# Large horizontal gel electrophoresis tank

**Who and why**
- Molecular biology labs separate many DNA samples at once in one large flat agarose gel, lying under buffer between two electrodes.
- They want to cast, run and view the gel without lifting it bare, and to circulate buffer with their own pump.

**Volume**
- 400 a year.

**Gel and samples**
- Gel 250 x 200 mm, within 2 mm, cast from agarose at 60 °C without leaks.
- Rows of 16, 24 or 36 sample pockets, 1.5 mm thick, ending 0.5 to 1.5 mm above the gel's underside.
- Up to four rows on one gel, each with at least 50 mm to run.
- The gel is viewed on a 302 nm ultraviolet table while still on its support.
- At most 2.1 L of buffer covers a 5 mm gel by 3 mm.

**Fits with**
- DC supply, up to 150 V and 40 W, with shrouded 4 mm sockets, up to 0.8 m away.
- Pump hoses of 3.2 and 6.4 mm bore, connected and removed with the tank full: push at most 40 N, no drops in 30 minutes.

**Safety and handling**
- Opening the tank cuts both poles within 20 mm of travel, before a finger can reach buffer or live metal.
- Opening takes at most 30 N.
- Gas from the electrodes escapes while the tank is closed, also with a hand leaning on the middle of the top (100 N).
- The user can see the dye fronts during a run.

**Size and place**
- At most 410 x 360 x 120 mm, without hoses and leads.
- At most 5 kg dry.
- Can be levelled on a bench that slopes up to 0.5° in any direction.

**Environment**
- Buffer at 4 to 50 °C. Washed in warm water with mild detergent, decontaminated with dilute bleach.

**Design reasoning**

**What the gel asks of the tank**

The gel must lie flat, with a well of buffer at each end for an electrode. At 150 V and 40 W the forces are small; the hard parts are the buffer volume, the seal while casting, and keeping hands away from a live circuit. The largest loads are hands: 100 N on the lid, 40 N on a hose, and the filled tank's 65 N on its feet.

**Keeping the buffer under 2.1 L**

A plain box with the gel standing on legs would be simplest, but it has buffer beneath the gel. I put a dry hollow there instead: two risers carry a platform 165 mm long, and the long walls are arched over the hollow, which can then be rinsed and shows a leaking joint. The hollow and its risers displace 165 x 225 x 29 mm = 1.08 L. The wells and the space round the tray then need 1.84 L to cover a 5 mm gel by 3 mm; without the hollow it would be 2.9 L.

The inside is 342.6 mm long. The electrodes lie 337 mm apart, which gives 150 / 33.7 = 4.45 V/cm. Each is 0.25 mm platinum wire in a groove 0.8 mm deep in the base, so a cloth passes over it. The wire is tacked with a little slack, since acrylic grows more than platinum: 217 mm x 61e-6 x 30 K = 0.4 mm.

**Sheet, not mouldings**

Users must see the dye, and bleach must not hurt the tank. Cast acrylic does both. At 400 a year, moulds for a dozen large plates are not justified, while routed sheet brings flat, clear faces. The large plates come in three thicknesses: 6.35 mm for base, platform and tray floor; 9.5 mm for long walls, risers, lid and tray sides; 12.7 mm for the end walls, which are rebated to half at the top. Doubling the 6.35 mm plates would add 1.5 kg and break the mass limit. Routing asks for round inside corners. Machined parts are annealed at 80 °C before solvent cementing.

**Opening must break the circuit first**

A lid lifted straight up off vertical pins is the obvious choice. But if its contacts need 11.7 mm to part, the gap round the rim has by then grown from 4.5 to 16 mm, and a finger fits. So the lid slides backwards. Its contacts leave the pins after 11.65 mm, when its front edge has only just reached the front wall's inner face. Lips on the end walls hold the front corners down for the first 38 mm.

The tank's 4 mm pins stand in shrouds on the rear wall and reach 7 mm beyond them; the shrouds also stop the lid. The lid's sockets carry their contacts 7 mm deep behind a 5 mm mouth, so they are out of reach even with the supply left on. Each pin's nose is 3.3 mm, so it finds the mouth despite the lid's 0.5 mm of side play. The lid is 9.5 mm thick: 100 N in the middle bends it 1.5 mm, within the 4.5 mm gas gap. At 6.35 mm it would bend about 5 mm and could touch the front wall.

Behind each pin, a post passes through the wall on taped threads. Wire and nut are potted in polyurethane, keyed in a 1 mm cup, because a full tank can reach the posts. A PTFE sleeve insulates the rising wire.

**Casting in a tray that seals itself**

Taping the open ends of a tray works but leaks when done badly. I use two gates that slide in guides, each with a 4 mm silicone sponge cord in its edge. The guides squeeze the cord by 1.3 mm (33%). The floor squeezes it by only 0.4 mm, because a harder squeeze along that long edge would lift the gate. Solid rubber cannot shrink into the groove as sponge does.

The tray floor is an acrylic grade that passes ultraviolet, so tray and gel go to the viewing table together. Studs on the long walls stop the tray lengthwise, with 5.5 mm of play at each end, and a lower set keeps a tilted tray out of the wells.

**Pockets at a fixed height**

Combs could stand on the floor, but then their tips would pierce the gel. They hang by ears in slots in the tray sides instead, with the tips 1 mm up. Six slot pairs give one, two, three or four rows. One comb of each kind would stop at three rows, so the tank comes with a second 36-tooth comb, 22 g more. The blades are 3 mm polycarbonate, thinned to 1.5 mm at the teeth; it is tougher than acrylic, and the 36-tooth comb has teeth only 3.5 mm wide. An ABS channel stiffens each blade.

**Hoses on a full tank**

Plain barbs would drain the wells whenever a hose came off. I buy valved quick couplings with acetal bodies and inserts for both hose sizes. The coupling's R 1/4 taper thread wedges with tape in a parallel thread in the 9.5 mm wall, about seven turns. One port opens into each well.

**Levelling**

Four fixed feet rock on an uneven bench. Three do not: two nylon screws in a ledge at the front and a fixed foot at the rear. With the centre of mass near the tank's middle, the foot bears 65 x 141 / 246 = 37 N.

**Bought parts and assembly**

Couplings, inserts, plugs, leads, wire, sleeves, nuts and levelling screws are bought.

1. Cement risers and end walls to the base, then the platform, rear wall and front wall, in a jig.
2. Cement studs, shrouds and foot.
3. Fit plugs and nuts, sleeve and solder the wires, and pot the joints.
4. Screw in ports and levelling screws.
5. Cement the tray, bond cords into gates, press the gates in on the bench, and lower the tray into the tank.
6. Bond spines to combs; cement the lid and screw in its sockets.

**Check against the brief**

- Gel size: met, 250.0 to 250.8 x 200 mm over the gates' play, so within 2 mm.
- Casting without leaks: to be tested.
- Pockets: met, 16, 24 and 36, 1.5 mm thick, 1 mm above the floor, midway between 0.5 and 1.5.
- Four rows: met, with the four combs that come with the tank; the slots give each row at least 55 mm to run, 5 more than needed.
- Ultraviolet viewing: to be tested on the sheet as bought.
- Buffer: met, 1.84 L.
- Supply: met, shrouded 4 mm plugs on 914 mm leads rated 1000 V, for 0.8 m and 150 V.
- Hoses: both bores fit. The push is estimated at 28 N with a dry O-ring; push and drops are to be tested.
- Circuit: met, both poles open within 11.7 mm, and 20 mm is allowed.
- Opening force: about 20 N estimated, to be tested.
- Gas gap under 100 N: met, 3 mm left at mid-lid.
- View of the dye: met, clear lid.
- Size: met, 368 x 318 x 104 mm against 410 x 360 x 120.
- Mass: met, 4.3 kg of at most 5; 3.46 L of acrylic x 1.19 = 4.1 kg, plus bought parts.
- Levelling: met narrowly. Towards a front corner the base can drop 3 mm over 311 mm, or 0.55° for the 0.5° asked; raising the front gives far more.
- Temperature: 40 W warms 2.1 L of buffer and gel by up to 16 K an hour without losses, so long runs are to be tested against 50 °C.
- Washing: met for the acrylic. The couplings' acetal and stainless springs, and the nylon screws and sockets, are to be tested in dilute bleach. Alcohol and autoclaving are ruled out, as they harm acrylic.

Three weak spots stay open. On three feet, 65 x 59 / 161 = 24 N on a rear corner rocks the tank; a rear ledge with a screw at each end must replace the foot. Gates must be fitted with the tray on the bench, because its ends overhang the platform and about 6.8 x 82.5 / 45.7 = 12 N on a gate tips it; the lower studs must be raised and lengthened to carry those ends. And only friction holds the lid shut and the gates down. The lid needs a detent that still opens under 30 N, and the gates' grip, estimated at 15 N against the floor cord's lift of 10 N, must be proved in the casting test.

design.py (build123d, millimetres) builds the pieces and their assembly, and ends with product, the parts list, where each made piece names the folder of its shop programs. Its other words: bodies: what moves as one, the first standing still; joins: how the copies of a body hold; joints: a tree, each at 0 in the pose drawn; after: joints that move first; holds_by: the pair that keeps a setting, or hand, or load; loose: taken away before the rest moves; lifted: off the floor for this move; stops: copies that meet at the end of a range; followers: pushed along until they touch; springs: their two ends; cables: drawn only; order: each copy with the way it comes from, and how far; show: about six seconds of the product at work; comes_out: pulls right out; in_place: wound, tied or threaded where it sits; yearly: how many are made in a year; spec: the ratings, loads, sizes and flows of such a product; turn: leaves its place by turning; fills: oil, gas, sand, potting or vacuum in a vessel, not drawn. Part 1 of 2:

FILE: design.py
"""Horizontal gel electrophoresis tank with buffer ports, for a gel of 250 x 200."""
from math import atan2, cos, degrees, radians, sin, tan

from build123d import *


THIN, SHEET, THICK = 6.35, 9.5, 12.7      # cast acrylic sheet
CEMENT = 0.1                              # play of a cemented round seat
LEAD_IN = 0.5                             # chamfer at the mouth of a slot or groove

# Tank
LENGTH, WIDTH, WALL_H = 368, 244, 70
INSIDE = WIDTH - 2 * SHEET
ARCH_W, ARCH_H, ARCH_R = 146, 29, 3.5
LEDGE, LEDGE_R = 29, 10
END_H, END_R = 95, 3
REBATE_Z, REBATE_DEPTH, LID_GROOVE = 74.5, 6.35, 12
LIP_L, LIP_LEAD = 27, 7
FOOT_D, FOOT_H, FOOT_CHAMFER, FOOT_Y = 12, 3, 0.5, 105
STUDS = [(side * x, z) for side in (-1, 1) for x, z in ((148, 35.5), (131.5, 22))]
STUD_D, STUD_L, STUD_R = 12, 9, 4
SPIGOT_D, SPIGOT_L, STUD_SEAT = 9, 4, 4.5
BASE_TOP = FOOT_H + THIN
DECK = BASE_TOP + ARCH_H + THIN

# Levelling screws, 3/8-16 UNC, in the plain ledge: its four threads bear 14 N each side, and 500 N at 4 MPa
LEVEL_X, LEVEL_Y = 168, -141
LEVEL_D, LEVEL_PITCH, LEVEL_L = 9.525, 25.4 / 16, 31.75
COLLAR_D, COLLAR_H, KNOB_D, KNOB_H, KNURLS = 14, 4, 18, 6, 36

# Ports and their hose inserts
PORT_X, PORT_Z = 110.5, 16
PIPE_D, PIPE_PITCH, PIPE_DRILL = 13.157, 25.4 / 19, 11.5      # the taper is drawn straight and bare
PIPE_SPARE = 1.5                          # thread left outside the wall, so that the taper wedges before the hexagon lands
PORT_D, PORT_L, PORT_BORE, PORT_AF, PORT_HEX = 17, 18, 8, 14.3, 7
PORT_WAIST, PORT_FLANGE = 13.5, 5
LATCH_W, LATCH_T, LATCH_SET, LATCH_TOP, LATCH_TRAVEL = 11, 0.8, 1.2, 11, 2
LATCH_NECK, PAD_D, CATCH_D, CATCH_Y, CATCH_PLAY = 6.5, 9.5, 2, -6.3, 0.2
SEAT_D, SEAT_Z, POPPET_HEAD, POPPET_STEM, POPPET_LIFT = 5, 1, 1.5, 6, 2
LATCH_WIRE, LATCH_SPRING_D, LATCH_COILS, LATCH_FREE, LATCH_FITTED = 0.5, 4.5, 3, 6.7, 5.2
POPPET_WIRE, POPPET_SPRING_D, POPPET_COILS, POPPET_FREE = 0.7, 5, 4.5, 8.5
SPRING_PLAY, SPRING_SET = 0.5, 4          # round each spring, and from the latch's plate to its spring
RETAINER_T, RETAINER_BORE, RETAINER_NOTCH = 1.5, 3, 2.5
POPPET_FITTED = SHEET - RETAINER_T + SEAT_Z - POPPET_HEAD
NOSE_D, NOSE_L, GRIP_D, GRIP_L, NECK_D, NECK_L, BARB_L = 7.9, 13, 12.7, 12, 9, 4, 13
ORING_D, ORING_CORD, ORING_AT = 5.5, 1.5, 9
SMALL_HOSE, LARGE_HOSE, INSERT_BORE = 3.2, 6.4, 2.2      # bores

# Terminals (4 mm banana), electrodes and leads
POLE_X, POLE_Z = 159.5, 58.5
PIN_D, PIN_L, PIN_COLLAR = 4, 19, 3
PIN_NOSE = 3.3                            # only the leaves touch the socket, and they take up 0.3 of offset
LEAF_W, LEAF_T, LEAF_BOW, LEAF_FROM, LEAF_L = 1.6, 0.35, 0.2, 5, 12
POST_D, POST_PITCH, POST_L, NUT_AF, NUT_H = 4, 0.7, 12, 7, 3.2      # M4, screwed through the wall on PTFE tape and locked by the nut
COVER_D, COVER_H, COVER_R = 15, 9, 5
CUP = 1                                   # recess that holds and keys the cover
WIRE_D, SLEEVE_D, SLEEVE_BORE = 0.25, 1.6, 0.5
WIRE_X, WIRE_GROOVE_W, WIRE_GROOVE_DEPTH = 168.5, 2, 0.8      # the groove keeps a cloth off the wire
WIRE_OFF, WIRE_BEND = NUT_H + 1, 2
WIRE_DROP = POLE_Z + WIRE_GROOVE_DEPTH - WIRE_D / 2 - WIRE_BEND
WIRE_LEAN = 2 * degrees(atan2(WIRE_X - POLE_X, WIRE_DROP + COVER_D / 2))
SLEEVE_FROM = 6                           # off the post's axis
SHROUD_D, SHROUD_BORE, SHROUD_L, SHROUD_CHAMFER = 30, 22, 15, 0.5
SHROUD_SEAT = 3                           # recess in the rear wall for shroud and plug
LEAD_D, HANDLE_D, HANDLE_L, BOOT_L = 3.6, 10, 26, 16
SHEATH_D, SHEATH_BORE, SHEATH_IN = 8, 6, 2
SOCKET_D, SOCKET_PITCH, SOCKET_DRILL, SOCKET_L = 9.525, 25.4 / 24, 8.5, 18      # the socket's nose, 3/8-24 UNF
SOCKET_GRIP_D, SOCKET_GRIP_L = 12, 11
SOCKET_MOUTH, CONTACT_D, CONTACT_L = 5, 6, 21
CONTACT_SET = PIN_COLLAR + PIN_L - SHROUD_L      # the contact leaves the pin while the socket's nose is still in the shroud

# Lid
LID_W = LENGTH - 2 * (THICK - REBATE_DEPTH) - 1
LID_R, LID_EDGE, STRIP_H = 2, 1, 32
STRIP_Y = WIDTH / 2 - SHROUD_SEAT + SHROUD_L
LID_FRONT, LID_REAR = -WIDTH / 2 - 2, STRIP_Y + THIN
LID_L = LID_REAR - LID_FRONT
LID_Z = BASE_TOP + REBATE_Z
STRIP_HOLE = STRIP_H - (REBATE_Z - POLE_Z)

# Tray, gates and combs
GEL_L, GEL_W = 250, 200
TRAY_L, TRAY_W, SIDE_H = 276, GEL_W + 2 * SHEET, 28.5
GEL_Z = DECK + THIN
BEVEL_W, BEVEL_ANGLE = 2.5, 30            # under the tray's ends
BEVEL_H = BEVEL_W / tan(radians(BEVEL_ANGLE))
SLOT_W, SLOT_DEPTH, FIRST_SLOT, RUN = 3.3, 12.5, -108, 234
SLOTS = [FIRST_SLOT + RUN * part for part in (0, 1 / 4, 1 / 3, 1 / 2, 2 / 3, 3 / 4)]      # one to four equal runs
GATE_T, GUIDE_W, GUIDE_DEPTH = 6, 6.4, 5      # the gate is faced, as cast sheet strays by a tenth of its thickness
GUIDE_RAMP = 3.4                          # 45 degree foot of a guide, which the cord's bend seals on
GUIDE_FLARE, GUIDE_FLARE_L = 1.5, 3       # lead-in for the cord
GATE_L, GATE_H, GATE_R = GEL_W + 2 * GUIDE_DEPTH - 0.5, SIDE_H, 7
CORD_D, CORD_GROOVE_W, CORD_BEND = 4, 3, 3.6      # sponge, half of it gas, so it may fill its groove
# The cord's ends grip with 15 N. Its long bottom run is squeezed less, so that it lifts with only 10 N; it seals with 30 kPa against the agarose's 0.1
END_SQUEEZE, FLOOR_SQUEEZE = 1.3, 0.4
CORD_PROUD = 1                            # of the gate's foot, so that even a thin cord seals before the gate bottoms
GATE_SINK = CORD_PROUD - FLOOR_SQUEEZE    # the gate rests on its cord, this far above the floor
CORD_X, CORD_Y = GEL_W / 2 + GUIDE_DEPTH + END_SQUEEZE - CORD_D / 2, CORD_D / 2 - FLOOR_SQUEEZE
GUIDES = [side * (GEL_L + GUIDE_W) / 2 for side in (-1, 1)]
BLADE_T, BLADE_H, EAR_R = 3, 27, 2
TOOTH_T, TOOTH_L, TOOTH_GAP, TEETH_SPAN, TOOTH_CLEAR = 1.5, 12, 2, 198, 1
THINNED = TOOTH_L + 1
EAR_Y = SIDE_H - SLOT_DEPTH - TOOTH_CLEAR
SPINE_L, SPINE_H, SPINE_WALL, SPINE_R = 195, 11, 1.6, 1      # shorter than the row of teeth, which leads it in
SPINE_T = BLADE_T + CEMENT + 2 * SPINE_WALL

LOW = (Align.CENTER, Align.MIN)
ON = (Align.CENTER, Align.CENTER, Align.MIN)
UNDER = (Align.CENTER, Align.CENTER, Align.MAX)


def slab(length, width, thickness):
    with BuildPart() as plate:
        Box(length, width, thickness, align=ON)
    return plate.part


# ---------------------------------------------------------------- tank

def make_base():
    """Floor of both wells, with a groove for each electrode and the ledge for the levelling screws."""
    with BuildPart() as base:
        with BuildSketch() as outline:
            with Locations((0, -LEDGE / 2)):
                Rectangle(LENGTH, WIDTH + LEDGE)
            fillet(outline.vertices().group_by(Axis.Y)[0], LEDGE_R)
            with Locations((-LEVEL_X, LEVEL_Y), (LEVEL_X, LEVEL_Y)):
                Circle(LEVEL_D / 2, mode=Mode.SUBTRACT)
        extrude(amount=THIN)
        with BuildSketch(Plane.XY.offset(THIN)):
            with Locations((-WIRE_X, 0), (WIRE_X, 0)):
                SlotOverall(INSIDE - 2 * WIRE_GROOVE_W, WIRE_GROOVE_W, rotation=90)
        extrude(amount=-WIRE_GROOVE_DEPTH, mode=Mode.SUBTRACT)
    return base.part


def long_wall(hole_x, hole_z, hole_d):
    """Arched wall with two through holes; the stud seats are in its inner face."""
    with BuildPart() as wall:
        with BuildSketch():
            Rectangle(LENGTH, WALL_H, align=LOW)
            RectangleRounded(ARCH_W, 2 * ARCH_H, ARCH_R, mode=Mode.SUBTRACT)
        extrude(amount=SHEET)
        with Locations((-hole_x, hole_z, SHEET), (hole_x, hole_z, SHEET)):
            Hole(hole_d / 2)
        with Locations(*[(x, z, SHEET) for x, z in STUDS]):
            Hole(SPIGOT_D / 2, STUD_SEAT)
    return wall.part


def make_front_wall():
    return long_wall(PORT_X, PORT_Z, PIPE_D)


def make_rear_wall():
    """Each post has a seat for its shroud outside, and a cup for its cover inside."""
    with BuildPart() as wall:
        add(long_wall(POLE_X, POLE_Z, POST_D))
        with Locations((-POLE_X, POLE_Z), (POLE_X, POLE_Z)):
            Cylinder((SHROUD_D + CEMENT) / 2, SHROUD_SEAT, align=ON, mode=Mode.SUBTRACT)
            with Locations((0, 0, SHEET)):
                Hole(COVER_D / 2, CUP)
    return wall.part


def lip_corners(front):
    """The lip over the lid's front corner; its slanted end leads the lid in."""
    x, under = front * INSIDE / 2, REBATE_Z + LID_GROOVE
    return [(x, under), (x - front * LIP_L, under), (x - front * (LIP_L + LIP_LEAD), END_H), (x, END_H)]


def end_wall(front):
    """End wall with the rebate that the lid slides in; front is the sign of x at its lip."""
    with BuildPart() as wall:
        with BuildSketch() as outline:
            Rectangle(INSIDE, END_H, align=LOW)
            fillet(outline.vertices().group_by(Axis.Y)[-1], END_R)
        extrude(amount=THICK)
        with BuildSketch(Plane.XY.offset(THICK)):
            with Locations((0, REBATE_Z)):
                Rectangle(INSIDE, END_H - REBATE_Z, align=LOW)
            Polygon(*lip_corners(front), align=None, mode=Mode.SUBTRACT)
        extrude(amount=-REBATE_DEPTH, mode=Mode.SUBTRACT)
    return wall.part


def make_left_wall():
    return end_wall(-1)


def make_right_wall():
    return end_wall(1)


def make_riser():
    return slab(INSIDE, ARCH_H, SHEET)


def make_platform():
    return slab(ARCH_W + 2 * SHEET, INSIDE, THIN)


def make_stud():
    """The upper studs stop the tray lengthwise, and the lower ones keep a tilted tray out of the wells."""
    with BuildPart() as stud:
        Cylinder(STUD_D / 2, STUD_L, align=ON)
        fillet(stud.edges().sort_by(Axis.Z)[-1], STUD_R)
        Cylinder((SPIGOT_D - CEMENT) / 2, SPIGOT_L, align=UNDER)
    return stud.part


def make_foot():
    """Third support. It bears 40 N of the filled tank, and being hard it lets the level stay."""
    with BuildPart() as foot:
        Cylinder(FOOT_D / 2, FOOT_H, align=UNDER)
        chamfer(foot.edges().sort_by(Axis.Z)[0], FOOT_CHAMFER)
    return foot.part


def make_levelling_screw():
    with BuildPart() as screw:
        with BuildSketch(Plane.XY.offset(COLLAR_H)):
            Circle(KNOB_D / 2)
            with PolarLocations(KNOB_D / 2, KNURLS):
                Rectangle(0.6, 0.6, rotation=45, mode=Mode.SUBTRACT)
        extrude(amount=KNOB_H)
        Cylinder(COLLAR_D / 2, COLLAR_H, align=ON)
        Cylinder(LEVEL_D / 2, LEVEL_L, align=UNDER)
        chamfer(screw.edges().sort_by(Axis.Z)[0], 1)
    return screw.part


# ---------------------------------------------------------------- ports

LATCH_Z = PORT_L - LATCH_SET - LATCH_T
THUMB_Z = LATCH_Z - SPRING_SET
LATCH_SPRING_ON_PORT = Location((0, LATCH_TOP - LATCH_T - LATCH_FITTED, THUMB_Z), (-90, 0, 0))
POPPET_SPRING_ON_PORT = Pos(Z=RETAINER_T - SHEET)


def make_port_body():
    """Valved quick coupling; z = 0 is the wall's outer face."""
    with BuildPart() as body:
        with Locations((0, 0, PIPE_SPARE)):
            Cylinder(PIPE_D / 2, SHEET + PIPE_SPARE, align=UNDER)
        with BuildSketch(Plane.XY.offset(PIPE_SPARE)):
            RegularPolygon(PORT_AF / 2, 6, major_radius=False)
        extrude(amount=PORT_HEX - PIPE_SPARE)
        with Locations((0, 0, PORT_HEX)):
            Cylinder(PORT_WAIST / 2, PORT_L - PORT_HEX, align=ON)
        with Locations((0, 0, PORT_L)):
            Cylinder(PORT_D / 2, PORT_FLANGE, align=UNDER)
        with Locations((0, LATCH_TOP - LATCH_T - LATCH_TRAVEL, PORT_HEX)):      # flat under the thumb tab
            Box(PORT_D, PORT_D, PORT_L, align=(*LOW, Align.MIN), mode=Mode.SUBTRACT)
        with Locations((0, 0, LATCH_Z - 0.05)):      # T-slot for the latch
            Box(LATCH_W + 0.2, PORT_D, LATCH_T + 0.1, align=ON, mode=Mode.SUBTRACT)
            Box(LATCH_W - 1.5, PORT_D, PORT_L, align=ON, mode=Mode.SUBTRACT)
        with Locations((0, CATCH_Y, PORT_L)):      # catch pin
            Cylinder(CATCH_D / 2, PORT_FLANGE, align=UNDER)
        with Locations((0, 0, PORT_L)):
            CounterBoreHole(SEAT_D / 2, PORT_BORE / 2, PORT_L - SEAT_Z - 2)
        with Locations((0, 0, SEAT_Z)):
            Cylinder(PORT_BORE / 2, SHEET + SEAT_Z, align=UNDER, mode=Mode.SUBTRACT)
        with Locations((0, 0, LATCH_Z)):      # lead-in for the O-ring
            Cone(PORT_BORE / 2, PORT_BORE / 2 + LEAD_IN, 3 * LEAD_IN, align=UNDER, mode=Mode.SUBTRACT)
        with Locations(LATCH_SPRING_ON_PORT):      # pocket for the latch's spring
            Cylinder((LATCH_SPRING_D + SPRING_PLAY) / 2, LATCH_FITTED, align=ON, mode=Mode.SUBTRACT)
    return body.part


def make_port_latch():
    """The lower edge of its eye stands in the insert's groove until the tab is pressed."""
    with BuildPart() as latch:
        with BuildSketch(Plane.XY.offset(LATCH_Z)) as plate:
            Rectangle(LATCH_W, PORT_D)
            fillet(plate.vertices(), 4)
            Rectangle(LATCH_NECK, LATCH_TOP, align=LOW)
            with Locations((0, LATCH_TRAVEL * 3 / 4)):
                SlotCenterToCenter(LATCH_TRAVEL / 2, PORT_BORE + 0.5, rotation=90, mode=Mode.SUBTRACT)
            with Locations((0, (CATCH_Y + CATCH_PLAY) / 2)):      # keyhole, whose end the spring holds against the catch pin
                SlotCenterToCenter(-CATCH_Y, CATCH_D + CATCH_PLAY, rotation=90, mode=Mode.SUBTRACT)
        extrude(amount=LATCH_T)
        with BuildSketch(Plane.XZ.offset(-LATCH_TOP)):      # thumb pad
            with Locations((0, LATCH_Z - PAD_D / 2)):
                Circle(PAD_D / 2)
                Rectangle(LATCH_NECK, PAD_D / 2, align=LOW)
        extrude(amount=LATCH_T)
    return latch.part


def make_port_poppet():
    with BuildPart() as poppet:
        with Locations((0, 0, SEAT_Z)):
            Cylinder(SEAT_D / 2 + 0.5, POPPET_HEAD, align=UNDER)
            Cylinder(SEAT_D / 4, POPPET_STEM, align=ON)
            Box(PORT_BORE - 0.3, 1, 6, align=UNDER)      # guide vanes
            Box(1, PORT_BORE - 0.3, 6, align=UNDER)
        with Locations(POPPET_SPRING_ON_PORT):      # the spring stands between the vanes
            Cylinder((POPPET_SPRING_D + SPRING_PLAY) / 2, POPPET_FITTED, align=ON, mode=Mode.SUBTRACT)
    return poppet.part


def make_port_retainer():
    """Seat of the poppet's spring, which comes welded into the body's inner end; its notches pass the buffer round the spring"""
    with BuildPart() as retainer:
        with BuildSketch(Plane.XY.offset(-SHEET)):
            Circle(PORT_BORE / 2)
            Circle(RETAINER_BORE / 2, mode=Mode.SUBTRACT)
            with PolarLocations(PORT_BORE / 2, 4, start_angle=45):
                Circle(RETAINER_NOTCH / 2, mode=Mode.SUBTRACT)
        extrude(amount=RETAINER_T)
    return retainer.part


def coil_spring(wire, d, fitted):
    with BuildPart() as spring:
        Cylinder(d / 2, fitted, align=ON)
        Hole(d / 2 - wire)
    return spring.part


def make_latch_spring():
    """Under the thumb pad; it lifts the latch into the insert's groove."""
    return coil_spring(LATCH_WIRE, LATCH_SPRING_D, LATCH_FITTED)


def make_poppet_spring():
    """Shuts the poppet, and pushes a freed insert back."""
    return coil_spring(POPPET_WIRE, POPPET_SPRING_D, POPPET_FITTED)


def hose_insert(hose):
    """Coupling insert with a barb for hose of this bore; the nose points to -z."""
    nose, barb = NOSE_D / 2, GRIP_L + NECK_L
    with BuildPart() as insert:
        with BuildSketch(Plane.XZ):
            Polygon((0, -NOSE_L), (nose - 1, -NOSE_L), (nose, 2 - NOSE_L), (nose, 0), (GRIP_D / 2, 0), (GRIP_D / 2, GRIP_L),
                    (NECK_D / 2, GRIP_L), (NECK_D / 2, barb), (hose / 2, barb), (hose / 2, barb + 5), (hose * 0.6, barb + 5),
                    (hose / 2, barb + 9), (hose * 0.6, barb + 9), (hose * 0.45, barb + BARB_L), (0, barb + BARB_L), align=None)
            with Locations((nose, -ORING_AT)):      # groove for the O-ring
                Rectangle(NOSE_D - ORING_D, 2, mode=Mode.SUBTRACT)
            with Locations((nose, LATCH_Z + LATCH_T / 2 - PORT_L)):      # groove for the latch
                Rectangle(2, LATCH_T + 0.2, mode=Mode.SUBTRACT)
        revolve(axis=Axis.Z)
        Hole(INSERT_BORE / 2)
        with Locations((0, 0, -NOSE_L)):      # lets the buffer past the poppet's stem
            Box(NOSE_D, 1.5, 2, align=ON, mode=Mode.SUBTRACT)
    return insert.part


def make_small_hose_insert():
    return hose_insert(SMALL_HOSE)


def make_large_hose_insert():
    return hose_insert(LARGE_HOSE)


def make_o_ring():
    with BuildPart() as ring:
        Torus((ORING_D + ORING_CORD) / 2, ORING_CORD / 2)
    return ring.part


# ---------------------------------------------------------------- circuit

def banana_pin():
    """4 mm pin, with a waist for the spring leaves."""
    with BuildPart() as pin:
        Cylinder(PIN_NOSE / 2, PIN_L, align=ON)
        fillet(pin.edges().sort_by(Axis.Z)[-1], 1.2)
        Cylinder(PIN_D / 2 - 0.05, LEAF_FROM, align=ON)
        with BuildSketch(Plane.XZ):
            with Locations((PIN_D / 2, LEAF_FROM)):
                Rectangle(4 * LEAF_T, LEAF_L, align=LOW)
        revolve(axis=Axis.Z, mode=Mode.SUBTRACT)
    return pin.part


def make_banana_plug():
    """4 mm plug with an M4 post; z = 0 is the floor of its seat in the rear wall."""
    with BuildPart() as plug:
        with BuildSketch():
            RegularPolygon(NUT_AF / 2 + 0.5, 6, major_radius=False)
        extrude(amount=PIN_COLLAR)
        Cylinder(POST_D / 2, POST_L, align=UNDER)
        with Locations((0, 0, PIN_COLLAR)):
            add(banana_pin())
    return plug.part


def make_plug_spring():
    """Cage of four bowed leaves, drawn free, into the socket that it grips."""
    root, crest, start = PIN_D / 2 - 2 * LEAF_T, PIN_D / 2 + LEAF_BOW - LEAF_T, LEAF_FROM
    with BuildPart() as cage:
        with BuildSketch(Plane.XZ):
            with BuildLine():
                inner = ThreePointArc((root, start), (crest, start + LEAF_L / 2), (root, start + LEAF_L))
                outer = ThreePointArc(*[inner @ t + (LEAF_T, 0) for t in (0, 0.5, 1)])
                Line(inner @ 0, outer @ 0)
                Line(inner @ 1, outer @ 1)
            make_face()
        revolve(axis=Axis.Z)
        with BuildSketch(Plane.XY.offset(start + 1)):
            with GridLocations(PIN_D + LEAF_W, PIN_D + LEAF_W, 2, 2):
                Rectangle(PIN_D, PIN_D)
        extrude(amount=LEAF_L, mode=Mode.SUBTRACT)
    return cage.part


def make_nut():
    with BuildPart() as nut:
        with BuildSketch():
            RegularPolygon(NUT_AF / 2, 6, major_radius=False)
            Circle(POST_D / 2, mode=Mode.SUBTRACT)
        extrude(amount=NUT_H)
    return nut.part


def make_terminal_cover():
    """Potting that fills the wall's cup, locks the nut and seals on the bare wire; the sleeve leaves it along -y."""
    with BuildPart() as cover:
        Cylinder(COVER_D / 2, COVER_H, align=ON)
        fillet(cover.edges().sort_by(Axis.Z)[-1], COVER_R)
        add(make_nut(), mode=Mode.SUBTRACT)
        Cylinder(POST_D / 2, POST_L - (SHEET - SHROUD_SEAT - CUP), align=ON, mode=Mode.SUBTRACT)
        with Locations((0, 0, WIRE_OFF)):
            Cylinder(POST_D / 2 + 2 * WIRE_D, 2 * WIRE_D, mode=Mode.SUBTRACT)
        for start, d in ((0, WIRE_D), (SLEEVE_FROM, SLEEVE_D)):
            with BuildSketch(Plane.XZ.offset(start)):
                with Locations((0, WIRE_OFF)):
                    Circle(d / 2)
            extrude(amount=COVER_D, mode=Mode.SUBTRACT)
    return cover.part


def make_plug_shroud():
    """Stops the lid, and surrounds the socket's nose until its contact has left the pin."""
    with BuildPart() as shroud:
        Cylinder(SHROUD_D / 2, SHROUD_L, align=ON)
        chamfer(shroud.edges().sort_by(Axis.Z)[-1], SHROUD_CHAMFER)
        Hole(SHROUD_BORE / 2)
    return shroud.part


def wire_drop(side, start):
    """The wire's way down the rear wall, from this far off the post to just above the floor."""
    way = Vector(side * sin(radians(WIRE_LEAN)), 0, -cos(radians(WIRE_LEAN)))
    radius = (WIRE_DROP + way.Z * COVER_D / 2) / abs(way.X)
    with BuildLine() as drop:
        Line(way * start, way * COVER_D / 2)
        end = way * COVER_D / 2 + Vector(side * (1 + way.Z), 0, -abs(way.X)) * radius
        TangentArc(way * COVER_D / 2, end, tangent=way)
    return drop.wire()


def electrode(side):
    """Wrapped round the post at the origin, then down and along its groove in the well's outer corner."""
    drop = wire_drop(side, (POST_D + WIRE_D) / 2)
    with BuildPart() as wire:
        with BuildLine() as path:
            add(drop)
            bend = TangentArc(drop @ 1, drop @ 1 + (0, -WIRE_BEND, -WIRE_BEND), tangent=(0, 0, -1))
            Line(bend @ 1, bend @ 1 - (0, INSIDE - 2 * WIRE_OFF, 0))
        with BuildSketch(Plane(drop @ 0, z_dir=drop % 0)):
            Circle(WIRE_D / 2)
        sweep(path=path.wire())
        with BuildSketch(Plane.XZ):
            Circle(POST_D / 2 + 1.5 * WIRE_D)
            Circle(POST_D / 2, mode=Mode.SUBTRACT)
        extrude(amount=WIRE_D * 0.75, both=True)
    return wire.part


def make_cathode_wire():
    return electrode(-1)


def make_anode_wire():
    return electrode(1)


def make_sleeve():
    drop = wire_drop(1, SLEEVE_FROM)
    with BuildPart() as sleeve:
        with BuildSketch(Plane(drop @ 0, z_dir=drop % 0)):
            Circle(SLEEVE_D / 2)
            Circle(SLEEVE_BORE / 2, mode=Mode.SUBTRACT)
        sweep(path=drop)
    return sleeve.part


def lead_handle(d, length):
    """Ribbed grip and strain relief, alike on both ends of a lead."""
    boot = d / 2 - 1.2
    with BuildPart() as handle:
        Cylinder(d / 2, length, align=ON)
        with Locations((0, 0, length)):
            Cone(boot, boot - 1, BOOT_L, align=ON)
        with BuildSketch(Plane.XZ):
            with Locations(*[(d / 2, length - 2.5 * i) for i in (1, 2, 3)]):
                Circle(0.5)
            with Locations(*[(boot - 0.1 - 0.16 * i, length + 2.6 * i) for i in range(1, 6)]):
                Rectangle(1.4, 1)
        revolve(axis=Axis.Z, mode=Mode.SUBTRACT)
    return handle.part


def make_lead_socket():
    """Its nose screws through the lid's strip up to the grip. The contact lies back, out of a finger's reach."""
    with BuildPart() as socket:
        Cylinder(SOCKET_D / 2, SOCKET_L, align=ON)
        with Locations((0, 0, SOCKET_L)):
            add(lead_handle(SOCKET_GRIP_D, SOCKET_GRIP_L))
        Cylinder(SOCKET_MOUTH / 2, CONTACT_SET, align=ON, mode=Mode.SUBTRACT)
        with Locations((0, 0, CONTACT_SET)):
            Cylinder(CONTACT_D / 2, CONTACT_L, align=ON, mode=Mode.SUBTRACT)
    return socket.part


def make_socket_contact():
    """4 mm socket."""
    with BuildPart() as contact:
        with Locations((0, 0, CONTACT_SET)):
            Cylinder(CONTACT_D / 2, CONTACT_L, align=ON)
            Cylinder(PIN_D / 2, PIN_L, align=ON, mode=Mode.SUBTRACT)
            Cone(PIN_D / 2 + LEAD_IN, PIN_D / 2, 2 * LEAD_IN, align=ON, mode=Mode.SUBTRACT)
    return contact.part


def make_lead_plug():
    with BuildPart() as plug:
        add(lead_handle(HANDLE_D, HANDLE_L))
        with BuildSketch():      # room for the sheath to slide back into
            Circle(SHEATH_D / 2 + 0.1)
            Circle(SHEATH_BORE / 2 - 0.1, mode=Mode.SUBTRACT)
        extrude(amount=SHEATH_IN + PIN_L, mode=Mode.SUBTRACT)
        add(make_plug_pin(), mode=Mode.SUBTRACT)
    return plug.part


def make_plug_sheath():
    with BuildPart() as sheath:
        with Locations((0, 0, SHEATH_IN)):
            Cylinder(SHEATH_D / 2, SHEATH_IN + PIN_L + 1, align=UNDER)
            Hole(SHEATH_BORE / 2)
    return sheath.part


def make_plug_pin():
    """4 mm plug; its crimp barrel is anchored in the moulding."""
    with BuildPart() as pin:
        Cylinder(PIN_D / 2, HANDLE_L, align=ON)
        with Locations((0, 0, HANDLE_L)):
            Cylinder(PIN_D / 2 + 0.5, 4, align=UNDER)
        add(banana_pin(), rotation=(180, 0, 0))
    return pin.part


# ---------------------------------------------------------------- lid

def make_lid_plate():
    with BuildPart() as lid:
        with BuildSketch():
            RectangleRounded(LID_W, LID_L, LID_R)
        extrude(amount=SHEET)
        fillet(lid.edges().group_by(Axis.Z)[-1], LID_EDGE)
    return lid.part


def make_lid_strip():
    with BuildPart() as strip:
        with BuildSketch() as outline:
            Rectangle(LID_W - 2 * LID_R, STRIP_H, align=LOW)
            fillet(outline.vertices().group_by(Axis.Y)[0], LID_R)
        extrude(amount=THIN)
        with Locations((-POLE_X, STRIP_HOLE, THIN), (POLE_X, STRIP_HOLE, THIN)):
            Hole(SOCKET_D / 2)
    return strip.part


# ---------------------------------------------------------------- tray

def make_tray_floor():
    """Underside up. The bevels of its ends lead the tray down between the upper studs."""
    with BuildPart() as floor:
        Box(TRAY_L, TRAY_W, THIN, align=ON)
        underside = floor.faces().sort_by(Axis.Z)[-1]
        chamfer(underside.edges().filter_by(Axis.Y), BEVEL_W, BEVEL_H, reference=underside)
    return floor.part


def tray_side(hand):
    """Comb slots in its top edge, gate guides in its inner face."""
    bottom = SHEET - GUIDE_DEPTH
    with BuildPart() as side:
        with BuildSketch():
            Rectangle(TRAY_L, SIDE_H, align=LOW)
            with Locations(*[(hand * x, SIDE_H) for x in SLOTS]):
                Rectangle(SLOT_W, 2 * SLOT_DEPTH, mode=Mode.SUBTRACT)
                RegularPolygon(SLOT_W / 2 + LEAD_IN, 4, mode=Mode.SUBTRACT)
        extrude(amount=SHEET)
        with BuildSketch(*[Plane.YZ.offset(x) for x in GUIDES]):
            Polygon((0, SHEET), (0, bottom + GUIDE_RAMP), (GUIDE_RAMP, bottom), (SIDE_H - GUIDE_FLARE_L, bottom),
                    (SIDE_H, bottom - GUIDE_FLARE), (SIDE_H, SHEET), align=None)
        extrude(amount=GUIDE_W / 2, both=True, mode=Mode.SUBTRACT)
        with BuildSketch(Plane.XZ.offset(-SIDE_H)):      # lead-ins of the guides
            with Locations(*[(x, SHEET) for x in GUIDES]):
                SlotOverall(2 * (GUIDE_DEPTH + LEAD_IN), GUIDE_W + 2 * LEAD_IN, rotation=90)
        extrude(amount=2 * LEAD_IN, taper=45, mode=Mode.SUBTRACT)
    return side.part


def make_tray_front():
    return tray_side(-1)


def make_tray_rear():
    return tray_side(1)


def cord_path():
    """Down one end of the gate, along its lower edge and up the other end."""
    with BuildLine(Plane.XY.offset(GATE_T / 2)) as path:
        FilletPolyline((-CORD_X, GATE_H), (-CORD_X, CORD_Y), (CORD_X, CORD_Y), (CORD_X, GATE_H), radius=CORD_BEND)
    return path.wire()


def make_gate():
    """The cord lies in a groove in its edge. Its ends are arcs of one circle, so that it cannot wedge when it cocks."""
    path = cord_path()
    with BuildPart() as gate:
        with BuildSketch() as outline:
            with Locations((0, GATE_SINK)):
                Rectangle(TRAY_W, GATE_H - GATE_SINK, align=LOW)
            with Locations((0, (GATE_H + GATE_R) / 2)):
                Circle(GATE_L / 2, mode=Mode.INTERSECT)
            fillet(outline.vertices().group_by(Axis.Y)[0], GATE_R)
        extrude(amount=GATE_T)
        with BuildSketch(Plane(path @ 0, x_dir=(1, 0, 0), z_dir=path % 0)):
            Rectangle(CORD_D, CORD_GROOVE_W)
        sweep(path=path, mode=Mode.SUBTRACT)
    return gate.part


def make_gasket():
    """Sponge cord as it lies in the gate's groove, drawn unsqueezed."""
    path = cord_path()
    with BuildPart() as gasket:
        with BuildSketch(Plane(path @ 0, z_dir=path % 0)):
            Circle(CORD_D / 2)
        sweep(path=path)
    return gasket.part


def tooth_gaps(teeth):
    return [TEETH_SPAN * (i / teeth - 0.5) for i in range(1, teeth)]


def comb_blank():
    """Outline of a comb before its teeth are parted: the tips lie on y = 0."""
    with BuildSketch() as blank:
        with Locations((0, EAR_Y)):
            Rectangle(TRAY_W, BLADE_H - EAR_Y, align=LOW)
        fillet(blank.vertices().group_by(Axis.Y)[-1], EAR_R)
        Rectangle(TEETH_SPAN - TOOTH_GAP, EAR_Y, align=LOW)
        fillet([v for v in blank.vertices() if abs(v.Y - EAR_Y) < 0.01 and abs(v.X) < GEL_W / 2], EAR_R)
    return blank.sketch


def comb(teeth):
    with BuildPart() as blade:
        extrude(comb_blank(), BLADE_T)
        with Locations((0, 0, TOOTH_T)):
            Box(TRAY_W, THINNED, BLADE_T, align=(*LOW, Align.MIN), mode=Mode.SUBTRACT)
        with BuildSketch():
            with Locations(*[(x, 0) for x in tooth_gaps(teeth)]):
                SlotOverall(2 * TOOTH_L, TOOTH_GAP, rotation=90)
        extrude(amount=BLADE_T, mode=Mode.SUBTRACT)
    return blade.part


def make_comb_16():
    return comb(16)


def make_comb_24():
    return comb(24)


def make_comb_36():
    return comb(36)


def make_comb_spine():
    """Stock edge channel along x, open to -y; the outside of its back lies on y = 0."""
    with BuildPart() as spine:
        with BuildSketch(Plane.YZ) as section:
            Rectangle(SPINE_H, SPINE_T, align=(Align.MAX, Align.CENTER))
            fillet(section.vertices().group_by(Axis.X)[-1], SPINE_R)
            with Locations((-SPINE_WALL, 0)):
                Rectangle(SPINE_H, BLADE_T + CEMENT, align=(Align.MAX, Align.CENTER), mode=Mode.SUBTRACT)
        extrude(amount=SPINE_L / 2, both=True)
    return spine.part


# ---------------------------------------------------------------- places

TO_FRONT, TO_REAR, TO_LEFT, TO_RIGHT = (90, 0, 0), (90, 180, 0), (90, -90, 0), (90, 90, 0)      # where a piece's z points
SIDES = (-1, 1)
PORTS = [Location((s * PORT_X, -WIDTH / 2, BASE_TOP + PORT_Z), TO_FRONT) for s in SIDES]
POLES = [Location((s * POLE_X, WIDTH / 2 - SHROUD_SEAT, BASE_TOP + POLE_Z), TO_REAR) for s in SIDES]
NUTS = [Location((s * POLE_X, INSIDE / 2 + CUP, BASE_TOP + POLE_Z), (90, 0, s * WIRE_LEAN)) for s in SIDES]
WIRES = [Pos(s * POLE_X, INSIDE / 2 + CUP - WIRE_OFF, BASE_TOP + POLE_Z) for s in SIDES]
SOCKETS = [pole * Pos(Z=SHROUD_L + THIN - SOCKET_L) for pole in POLES]
GATES = [Location((x + s * GATE_T / 2, 0, GEL_Z), way) for x, s, way in zip(GUIDES, SIDES, (TO_RIGHT, TO_LEFT))]
SPINE_ON_COMB = Pos(0, BLADE_H + SPINE_WALL, BLADE_T / 2)


def lying(x, y, z, heading):
    """A round thing on its side, its z axis along this heading."""
    return Pos(x, y, z) * Rot(Z=heading) * Rot(Y=90)

COMBS = [Pos(x, y, GEL_Z + (SPINE_T - BLADE_T) / 2) * Rot(Z=180 + turn) for x, y, turn in ((-16, 17, 12), (-8, -38, 0), (-14, -68, 0), (-6, 98, 0))]
INSERTS = [lying(x, y, GEL_Z + GRIP_D / 2, heading) for x, y, heading in ((27, 61, 0), (46, 46, 180), (-117, 55, 270))]
SWING_AT, SWING_ABOUT, PUSH_IN = Vector(-104, -60, (GEL_Z + GRIP_D / 2 + BASE_TOP + PORT_Z) / 2), (15, -1, 0), NOSE_L + 3
INSERTS.append(Pos(SWING_AT) * Location((0, 0, 0), SWING_ABOUT, 180) * Pos(-SWING_AT) * PORTS[0] * Pos(Z=PORT_L + PUSH_IN))
PLUGS = [lying(x, y, LID_Z + SHEET + HANDLE_D / 2, heading) for x, y, heading in ((8, -60, 42), (29, -80, 62))]

if __name__ == "__main__":
    stud, riser, screw, gate, gasket, spine = make_stud(), make_riser(), make_levelling_screw(), make_gate(), make_gasket(), make_comb_spine()
    socket, plug, sheath, sleeve = make_lead_socket(), make_lead_plug(), make_plug_sheath(), make_sleeve()
    assembly = Compound(children=[
        Pos(0, 0, FOOT_H) * make_base(),  # Base-1
        Location((0, -WIDTH / 2, BASE_TOP), TO_REAR) * make_front_wall(),  # Front wall-1
        Location((0, WIDTH / 2, BASE_TOP), TO_FRONT) * make_rear_wall(),  # Rear wall-1
        Location((-LENGTH / 2, 0, BASE_TOP), TO_RIGHT) * make_left_wall(),  # Left wall-1
        Location((LENGTH / 2, 0, BASE_TOP), TO_LEFT) * make_right_wall(),  # Right wall-1
        *[Location((s * ARCH_W / 2, 0, BASE_TOP + ARCH_H / 2), (90, s * 90, 0)) * riser for s in SIDES],  # Riser
        Pos(0, 0, BASE_TOP + ARCH_H) * make_platform(),  # Platform-1
        *[Location((x, -INSIDE / 2, BASE_TOP + z), TO_REAR) * stud for x, z in STUDS],  # Stud
        *[Location((x, INSIDE / 2, BASE_TOP + z), TO_FRONT) * stud for x, z in STUDS],  # Stud
        Pos(0, FOOT_Y, FOOT_H) * make_foot(),  # Foot-1
        *[Pos(s * LEVEL_X, LEVEL_Y, LEVEL_L) * screw for s in SIDES],  # Levelling screw
        *[place * make_port_body() for place in PORTS],  # Port body
        *[place * make_port_latch() for place in PORTS],  # Port latch
        *[place * make_port_poppet() for place in PORTS],  # Port poppet
        *[place * make_port_retainer() for place in PORTS],  # Port retainer
        *[place * LATCH_SPRING_ON_PORT * make_latch_spring() for place in PORTS],  # Latch spring
        *[place * POPPET_SPRING_ON_PORT * make_poppet_spring() for place in PORTS],  # Poppet spring
        *[place * make_banana_plug() for place in POLES],  # Banana plug
        *[place * Pos(Z=PIN_COLLAR) * make_plug_spring() for place in POLES],  # Plug spring
        *[place * make_plug_shroud() for place in POLES],  # Plug shroud
        *[place * make_nut() for place in NUTS],  # Nut
        *[place * make_terminal_cover() for place in NUTS],  # Terminal cover
        WIRES[0] * make_cathode_wire(),  # Cathode wire-1
        WIRES[1] * make_anode_wire(),  # Anode wire-1
        WIRES[0] * Rot(Z=180) * sleeve,  # Sleeve-1
        WIRES[1] * sleeve,  # Sleeve-2
        Location((0, 0, GEL_Z), (180, 0, 0)) * make_tray_floor(),  # Tray floor-1
        Location((0, -TRAY_W / 2, GEL_Z), TO_REAR) * make_tray_front(),  # Tray front-1
        Location((0, TRAY_W / 2, GEL_Z), TO_FRONT) * make_tray_rear(),  # Tray rear-1
        *[place * gate for place in GATES],  # Gate
        *[place * gasket for place in GATES],  # Gasket
        COMBS[0] * make_comb_16(),  # Comb 16-1
        COMBS[1] * make_comb_24(),  # Comb 24-1
        COMBS[2] * make_comb_36(),  # Comb 36-1
        COMBS[3] * make_comb_36(),  # Comb 36-2
        *[place * SPINE_ON_COMB * spine for place in COMBS],  # Comb spine
        *[place * make_small_hose_insert() for place in INSERTS[:2]],  # Small hose insert
        *[place * make_large_hose_insert() for place in INSERTS[2:]],  # Large hose insert
        *[place * Pos(Z=-ORING_AT) * make_o_ring() for place in INSERTS],  # O-ring
        Pos(0, LID_FRONT + LID_L / 2, LID_Z) * make_lid_plate(),  # Lid plate-1
        Location((0, LID_REAR, LID_Z - STRIP_H), TO_FRONT) * make_lid_strip(),  # Lid strip-1
        SOCKETS[0] * socket,  # Black socket-1
        SOCKETS[1] * socket,  # Red socket-1
        *[place * make_socket_contact() for place in SOCKETS],  # Socket contact
        PLUGS[0] * plug,  # Black plug-1
        PLUGS[1] * plug,  # Red plug-1
        PLUGS[0] * sheath,  # Black sheath-1
        PLUGS[1] * sheath,  # Red sheath-1
        *[place * make_plug_pin() for place in PLUGS],  # Plug pin
        *[place * Rot(X=180) * make_plug_spring() for place in PLUGS],  # Lead spring
    ])


# Machined acrylic is annealed at 80 C before it is cemented: an oven's work, which its process names after the machines' steps
def made(folder, material="acrylic", finish="clear"):
    return {"folder": folder, "material": material, "finish": finish}


def bought(name, material, finish, grams, **more):
    return {"bought": name, "material": material, "finish": finish, "grams": grams, **more}


def bought_spring(wire, d, coils, free, material, grams):
    rate = SHEAR_MODULUS * wire ** 4 / (8 * coils * (d - wire) ** 3)
    return bought(f"compression spring {wire} x {d} x {free}, free length {free}, {coils} active coils, ends closed and ground, {rate:.2f} N/mm",
                  material, "stainless steel", grams)


def thread(male, d, pitch, start, end):
    return {"male": male, "d": d, "pitch": pitch, "from": start, "to": end}


def point(place, x=0, y=0, z=0):
    return list((place * Pos(x, y, z)).position)


def heading(place, sign=1):
    return list(place.z_axis.direction * sign)


def hanging(place, slot, hand):
    """How a hand takes a comb from the tray's floor to a slot: the joint's turn, and the lift at which its ears land."""
    goal = Location((slot - hand * BLADE_T / 2, 0, GEL_Z + TOOTH_CLEAR), (90, hand * 90, 0))
    q = (goal * place.inverse()).wrapped.Transformation().GetRotation()
    about = Vector(q.X(), q.Y(), q.Z()) * (1 if q.W() > 0 else -1)
    shift = goal.position - place.position
    lift = shift.dot(about) / about.Z
    chord = shift - (0, 0, lift)
    centre = place.position + chord / 2 + about.cross(chord) * abs(q.W()) / (2 * about.length ** 2)
    return {"at": list(centre), "about": list(about.normalized())}, 2 * degrees(atan2(about.length, abs(q.W()))), lift


def lead(i, finish, way):
    """A lead from its socket round the coil to its plug; way lists x, y, height over the lid, heading and rise."""
    top = LID_Z + SHEET
    return {"d": LEAD_D, "finish": finish, "through": [
        ["lid", point(SOCKETS[i], z=SOCKET_L + SOCKET_GRIP_L + BOOT_L), heading(SOCKETS[i])],
        *[["lid", [x, y, top + z], [cos(radians(a)), sin(radians(a)), rise]] for x, y, z, a, rise in way],
        ["lid", point(PLUGS[i], z=HANDLE_L + BOOT_L), heading(PLUGS[i], -1)]]}


SHEAR_MODULUS = 70000                     # MPa, of hard-drawn stainless spring wire
ORANGE = "#e8730a clear"
COUPLING = "valved quick coupling body, R 1/4 taper thread, acetal"
BANANA = "4 mm banana plug with M4 post, gold-plated brass, 15 A"
LEAD = "lead 914 mm, 4 mm panel socket with 3/8-24 thread to shrouded 4 mm plug, 1000 V"
WIRE = "platinum wire 0.25 mm"
SOCKET_THREAD = [thread(True, SOCKET_D, SOCKET_PITCH, [0, 0, 0], [0, 0, SOCKET_L])]
LID_OFF, GATE_OUT, TRAY_OUT = 250, 40, 80
SCREW_HOME = 360 * (LEVEL_L - BASE_TOP) / LEVEL_PITCH
UP = [0, 0, 1]
COMB_UP = {1: 110, 2: 140, 3: 170, 4: 260}      # the fourth waits above the others while they turn
HANGS = dict(enumerate((hanging(COMBS[0], SLOTS[3], 1), hanging(COMBS[1], SLOTS[1], -1), hanging(COMBS[2], SLOTS[0], -1),
                        hanging(COMBS[3], SLOTS[5], -1)), 1))
LID = ["Lid plate-1", "Lid strip-1", "Black socket-1", "Red socket-1", "Socket contact-1", "Socket contact-2",
       "Black plug-1", "Red plug-1", "Plug pin-1", "Plug pin-2", "Lead spring-1", "Lead spring-2"]
COMB_NAMES = ["Comb 16-1", "Comb 24-1", "Comb 36-1", "Comb 36-2"]
INSERT_NAMES = ["Small hose insert-1", "Small hose insert-2", "Large hose insert-1", "Large hose insert-2"]
COLOURS = ["Black", "Red"]
WALLS = ["Front wall-1", "Rear wall-1"]
WIRE_NAMES = ["Cathode wire-1", "Anode wire-1"]
LID_DRAG = [*[[f"Plug spring-{n}", f"Socket contact-{n}"] for n in (1, 2)], ["Lid plate-1", "Left wall-1"], ["Lid plate-1", "Right wall-1"]]
LID_CURVE = [[0, 20], [3, 18], [7, 5], [LID_OFF, 4]]
TRAY = ["Tray floor-1", "Tray front-1", "Tray rear-1"]
GATE_DRAG = [[FLOOR_SQUEEZE, 15], [GATE_H - GUIDE_FLARE_L, 1], [GATE_OUT, 0.4]]
HOSE_CURVE = [[PUSH_IN - to_go, newtons] for to_go, newtons in (
    (PUSH_IN, 0), (11.2, 0), (11, 4), (9.8, 6), (9.6, 2.5),      # the nose's cone pushes the latch down
    (8.4, 2.5), (7.8, 6), (6.4, 2.5),                            # the O-ring passes the latch
    (5.5, 11.5), (2, 11.5),                                      # and slides in the bore
    (1.9, 18), (0.2, 28), (0.1, 26), (0, 27))]                   # the poppet opens, and the latch clicks in

product = {
    "name": "Horizontal gel electrophoresis tank with buffer ports",
    "yearly": 400,
    "pieces": {
        "Base": made("base"),
        "Front wall": made("front_wall", finish=ORANGE),
        "Rear wall": made("rear_wall", finish=ORANGE),
        "Left wall": made("left_wall"),
        "Right wall": made("right_wall"),
        "Riser": made("riser"),
        "Platform": made("platform"),
        "Stud": made("stud"),
        "Foot": made("foot"),
        "Plug shroud": made("plug_shroud"),
        "Lid plate": made("lid_plate"),
        "Lid strip": made("lid_strip"),
        "Tray floor": made("tray_floor"),      # a grade that passes ultraviolet
        "Tray front": made("tray_front"),
        "Tray rear": made("tray_rear"),
        "Gate": made("gate"),
        "Gasket": made("gasket", "foam", "#b5502d rubber"),      # closed-cell silicone sponge
        "Comb 16": made("comb_16", "PC"),
        "Comb 24": made("comb_24", "PC"),
        "Comb 36": made("comb_36", "PC"),
        "Comb spine": made("comb_spine", "ABS", "white plastic"),
        "Terminal cover": made("terminal_cover", "cast polyurethane", "white plastic"),
        "Nut": {"bought": "ISO4032 M4", "material": "brass C360", "finish": "nickel"},
        "O-ring": {"bought": "ORING 5.5x1.5"},      # comes fitted on its insert
        "Levelling screw": bought("knurled thumb screw 3/8-16 x 1-1/4, nylon", "PA6", "#f4f1e4 plastic", 5,
                                  threads=[thread(True, LEVEL_D, LEVEL_PITCH, [0, 0, 0], [0, 0, -LEVEL_L])]),
        "Port body": bought(COUPLING, "acetal (POM)", "white plastic", 5, threads=[thread(True, PIPE_D, PIPE_PITCH, [0, 0, PIPE_SPARE], [0, 0, -SHEET])]),
        "Port latch": bought(COUPLING, "stainless steel 316", "stainless steel", 1.5),
        "Port poppet": bought(COUPLING, "acetal (POM)", "white plastic", 0.3),
        "Port retainer": bought(COUPLING, "acetal (POM)", "white plastic", 0.1),
        # Both springs come fitted in the coupling, and are listed apart for their sizes
        "Latch spring": bought_spring(LATCH_WIRE, LATCH_SPRING_D, LATCH_COILS, LATCH_FREE, "stainless spring steel 301", 0.1),
        "Poppet spring": bought_spring(POPPET_WIRE, POPPET_SPRING_D, POPPET_COILS, POPPET_FREE, "stainless steel 316", 0.25),
        "Small hose insert": bought("quick coupling insert, 3.2 mm barb, acetal", "acetal (POM)", "white plastic", 3),
        "Large hose insert": bought("quick coupling insert, 6.4 mm barb, acetal", "acetal (POM)", "white plastic", 3),
        "Banana plug": bought(BANANA, "brass C360", "brass", 5, threads=[thread(True, POST_D, POST_PITCH, [0, 0, 0], [0, 0, -POST_L])]),
        "Plug spring": bought(BANANA, "beryllium copper", "brass", 0.2, flexible=True),
        "Cathode wire": bought(WIRE, "platinum", "steel", 0.33, flexible=True),
        "Anode wire": bought(WIRE, "platinum", "steel", 0.33, flexible=True),
        "Sleeve": bought("PTFE tube 1.6 x 0.5", "PTFE", "white plastic", 0.2, flexible=True),
        "Black socket": bought(LEAD, "PA6", "black plastic", 3, threads=SOCKET_THREAD),
        "Red socket": bought(LEAD, "PA6", "#b3302c plastic", 3, threads=SOCKET_THREAD),
        "Socket contact": bought(LEAD, "brass C360", "brass", 3),
        "Black plug": bought(LEAD, "PVC", "black plastic", 4),
        "Red plug": bought(LEAD, "PVC", "#b3302c plastic", 4),
        "Black sheath": bought(LEAD, "PA6", "black plastic", 0.5),
        "Red sheath": bought(LEAD, "PA6", "#b3302c plastic", 0.5),
        "Plug pin": bought(LEAD, "brass C360", "nickel", 4),
        "Lead spring": bought(LEAD, "beryllium copper", "nickel", 0.2, flexible=True),
    },
    "bodies": {
        "tank": ["Base-1"],
        "lid": LID,
        "tray": TRAY,
        **{f"gate {n}": [f"Gate-{n}", f"Gasket-{n}"] for n in (1, 2)},
        **{f"comb {n}": [name, f"Comb spine-{n}"] for n, name in enumerate(COMB_NAMES, 1)},
        **{f"insert {n}": [name, f"O-ring-{n}"] for n, name in enumerate(INSERT_NAMES, 1)},
        **{f"screw {n}": [f"Levelling screw-{n}"] for n in (1, 2)},
        **{f"latch {n}": [f"Port latch-{n}"] for n in (1, 2)},
        **{f"poppet {n}": [f"Port poppet-{n}"] for n in (1, 2)},
        **{f"sheath {n}": [f"{colour} sheath-1"] for n, colour in enumerate(COLOURS, 1)},
    },
    "joins": [      # between rigid plastics, glue is solvent cement
        *[[a, b, "glue"] for a in [*WALLS, "Base-1"] for b in ("Left wall-1", "Right wall-1", "Riser-1", "Riser-2")],
        *[[a, b, "glue"] for a in WALLS for b in ("Base-1", "Platform-1")],
        *[[f"Stud-{n + 1}", WALLS[n // 4], "glue"] for n in range(8)],
        ["Foot-1", "Base-1", "glue"],
        ["Lid strip-1", "Lid plate-1", "glue"],
        ["Tray front-1", "Tray floor-1", "glue"],
        ["Tray rear-1", "Tray floor-1", "glue"],
        *[[f"Comb spine-{n}", name, "glue"] for n, name in enumerate(COMB_NAMES, 1)],
        *[join for n, colour, wire in zip((1, 2), COLOURS, WIRE_NAMES) for join in (
            [f"Riser-{n}", "Platform-1", "glue"],
            [wire, f"Banana plug-{n}", "solder"],
            [wire, "Base-1", "glue"],      # four drops of acrylic cement in the groove, with a little spare wire between them for the tank's growth
            [f"Terminal cover-{n}", "Rear wall-1", "glue"],
            [f"Gasket-{n}", f"Gate-{n}", "glue"],      # silicone adhesive
            [f"Plug shroud-{n}", "Rear wall-1", "glue"],
            [f"{colour} plug-1", "Lid plate-1", "rests"])],
    ],
    "joints": [
        {"name": "lid", "type": "slide", "on": "tank", "moves": "lid", "at": [0, 0, LID_Z], "axis": [0, 1, 0], "range": [0, LID_OFF],
         "comes_out": True, "holds_by": ["Plug spring-1", "Socket contact-1"]},
        {"name": "tray", "type": "slide", "on": "tank", "moves": "tray", "at": [0, 0, DECK], "axis": UP, "range": [0, TRAY_OUT],
         "loose": True, "after": {"lid": LID_OFF}},
        # Gates are fitted and drawn with the tray out of the tank, where its ends overhang the platform
        *[{"name": f"gate {n}", "type": "slide", "on": "tray", "moves": f"gate {n}", "at": point(place), "axis": UP, "range": [-GATE_SINK, GATE_OUT],
           "comes_out": True, "after": {"lid": LID_OFF, "tray": TRAY_OUT}, "holds_by": [f"Gasket-{n}", "Tray rear-1"]}
          for n, place in enumerate(GATES, 1)],
        *[{"name": f"comb {n}", "type": "turn-slide", "on": "tray", "moves": f"comb {n}", "axis": UP, **swing, "loose": True,
           "range": {"slide": [0, COMB_UP[n]], "turn": [0, turn]}, "after": {"lid": LID_OFF, f"comb {n}.slide": COMB_UP[n]}}
          for n, (swing, turn, _) in HANGS.items()],
        *[{"name": f"insert {n}", "type": "slide", "on": "tray", "moves": f"insert {n}", "at": point(place), "axis": UP, "range": [0, 60],
           "loose": True, "after": {"lid": LID_OFF}} for n, place in enumerate(INSERTS[:3], 1)],
        {"name": "insert 4", "type": "turn-slide", "on": "tray", "moves": "insert 4", "at": list(SWING_AT), "axis": [0, 1, 0],
         "about": list(Vector(SWING_ABOUT).normalized()), "range": {"slide": [0, PUSH_IN], "turn": [0, 180]}, "loose": True,
         "after": {"lid": LID_OFF, "insert 4.turn": 180}},
        *[{"name": f"screw {n}", "type": "screw", "on": "tank", "moves": f"screw {n}", "at": [s * LEVEL_X, LEVEL_Y, BASE_TOP], "axis": [0, 0, -1],
           "pitch": LEVEL_PITCH, "range": [-360 * BASE_TOP / LEVEL_PITCH, SCREW_HOME], "comes_out": True, "lifted": True} for n, s in enumerate(SIDES, 1)],
        *[{"name": f"latch {n}", "type": "slide", "on": "tank", "moves": f"latch {n}", "at": point(place, z=LATCH_Z), "axis": [0, 0, -1],
           "range": [0, LATCH_TRAVEL]} for n, place in enumerate(PORTS, 1)],
        *[{"name": f"poppet {n}", "type": "slide", "on": "tank", "moves": f"poppet {n}", "at": point(place), "axis": [0, 1, 0],
           "range": [0, POPPET_LIFT]} for n, place in enumerate(PORTS, 1)],
        # Sheaths keep no setting: springs inside the bought leads return them to 0
        *[{"name": f"sheath {n}", "type": "slide", "on": "lid", "moves": f"sheath {n}", "at": point(place), "axis": heading(place),
           "range": [0, PIN_L], "holds_by": [f"{colour} plug-1", f"{colour} sheath-1"]} for n, colour, place in zip((1, 2), COLOURS, PLUGS)],
    ],
    "stops": [
        *[{"joint": f"screw {n}", "at": SCREW_HOME, "between": [f"Levelling screw-{n}", "Base-1"]} for n in (1, 2)],
        {"joint": "lid", "at": 0, "between": ["Lid strip-1", "Plug shroud-1"]},
        *[{"joint": f"gate {n}", "at": -GATE_SINK, "between": [f"Gate-{n}", "Tray floor-1"]} for n in (1, 2)],
        *[{"joint": f"latch {n}", "at": at, "between": [f"Port latch-{n}", f"Port body-{n}"]} for n in (1, 2) for at in (0, LATCH_TRAVEL)],
        *[{"joint": f"poppet {n}", "at": 0, "between": [f"Port poppet-{n}", f"Port body-{n}"]} for n in (1, 2)],
    ],
    "followers": [{"joint": "latch 1", "between": ["Port latch-1", "Large hose insert-2", "O-ring-4"], "toward": -1},
                  {"joint": "poppet 1", "between": ["Port poppet-1", "Large hose insert-2"], "toward": -1}],
    "springs": [
        *[{"copy": f"Latch spring-{n}", "from": ["tank", point(place * LATCH_SPRING_ON_PORT)],
           "to": [f"latch {n}", point(place * LATCH_SPRING_ON_PORT, z=LATCH_FITTED)]} for n, place in enumerate(PORTS, 1)],
        *[{"copy": f"Poppet spring-{n}", "from": ["tank", point(place * POPPET_SPRING_ON_PORT)],
           "to": [f"poppet {n}", point(place * POPPET_SPRING_ON_PORT, z=POPPET_FITTED)]} for n, place in enumerate(PORTS, 1)],
    ],
    "cables": [
        lead(0, "black plastic", [(-138, 192, -50, 0, -1), (-85, 176, -70, -20, 0.3), (-45, 138, 4, -88, 0), (-36, 30, 2, -70, 0), (20, -2, 2, 0, 0),
                                  (62, -36, 2, -90, 0), (24, -73, 15, 180, 0), (-14, -38, 10, 90, 0), (22, 2, 5, 0, 0), (66, -36, 2, -90, 0),
                                  (24, -78, 20, 180, 0), (-18, -40, 2, 90, 0), (26, -8, 6, 0, 0), (54, -17, 6, -70, 0)]),
        lead(1, "#b3302c plastic", [(138, 192, -50, 180, -1), (92, 176, -70, 200, 0.3), (46, 138, 4, 240, 0), (8, 40, 10, 265, 0), (-8, -38, 12, 270, 0),
                                    (24, -68, 12, 0, 0), (57, -38, 14, 90, 0), (28, -3, 18, 180, 0), (-13, -36, 14, 270, 0), (24, -74, 19, 0, 0),
                                    (63, -38, 10, 90, 0), (28, 2, 9, 180, 0), (6, -20, 10, 300, 0), (44, -16, 13, 0, 0)]),
    ],
    "order": [
        {"put": ["Base-1"]},      # the tank's plates, and the tray's, are cemented in squaring jigs
        {"put": ["Riser-1", "Riser-2", "Left wall-1", "Right wall-1"], "from": UP, "travel": 30},
        {"put": ["Platform-1"], "from": UP, "travel": 80},
        {"put": ["Rear wall-1"], "from": [0, 1, 0], "travel": 30},
        {"put": ["Front wall-1"], "from": [0, -1, 0], "travel": 50},
        {"put": [f"Stud-{n}" for n in (1, 2, 3, 4)], "path": [[0, 10, 0], [0, 0, 90]]},
        {"put": [f"Stud-{n}" for n in (5, 6, 7, 8)], "path": [[0, -10, 0], [0, 0, 90]]},
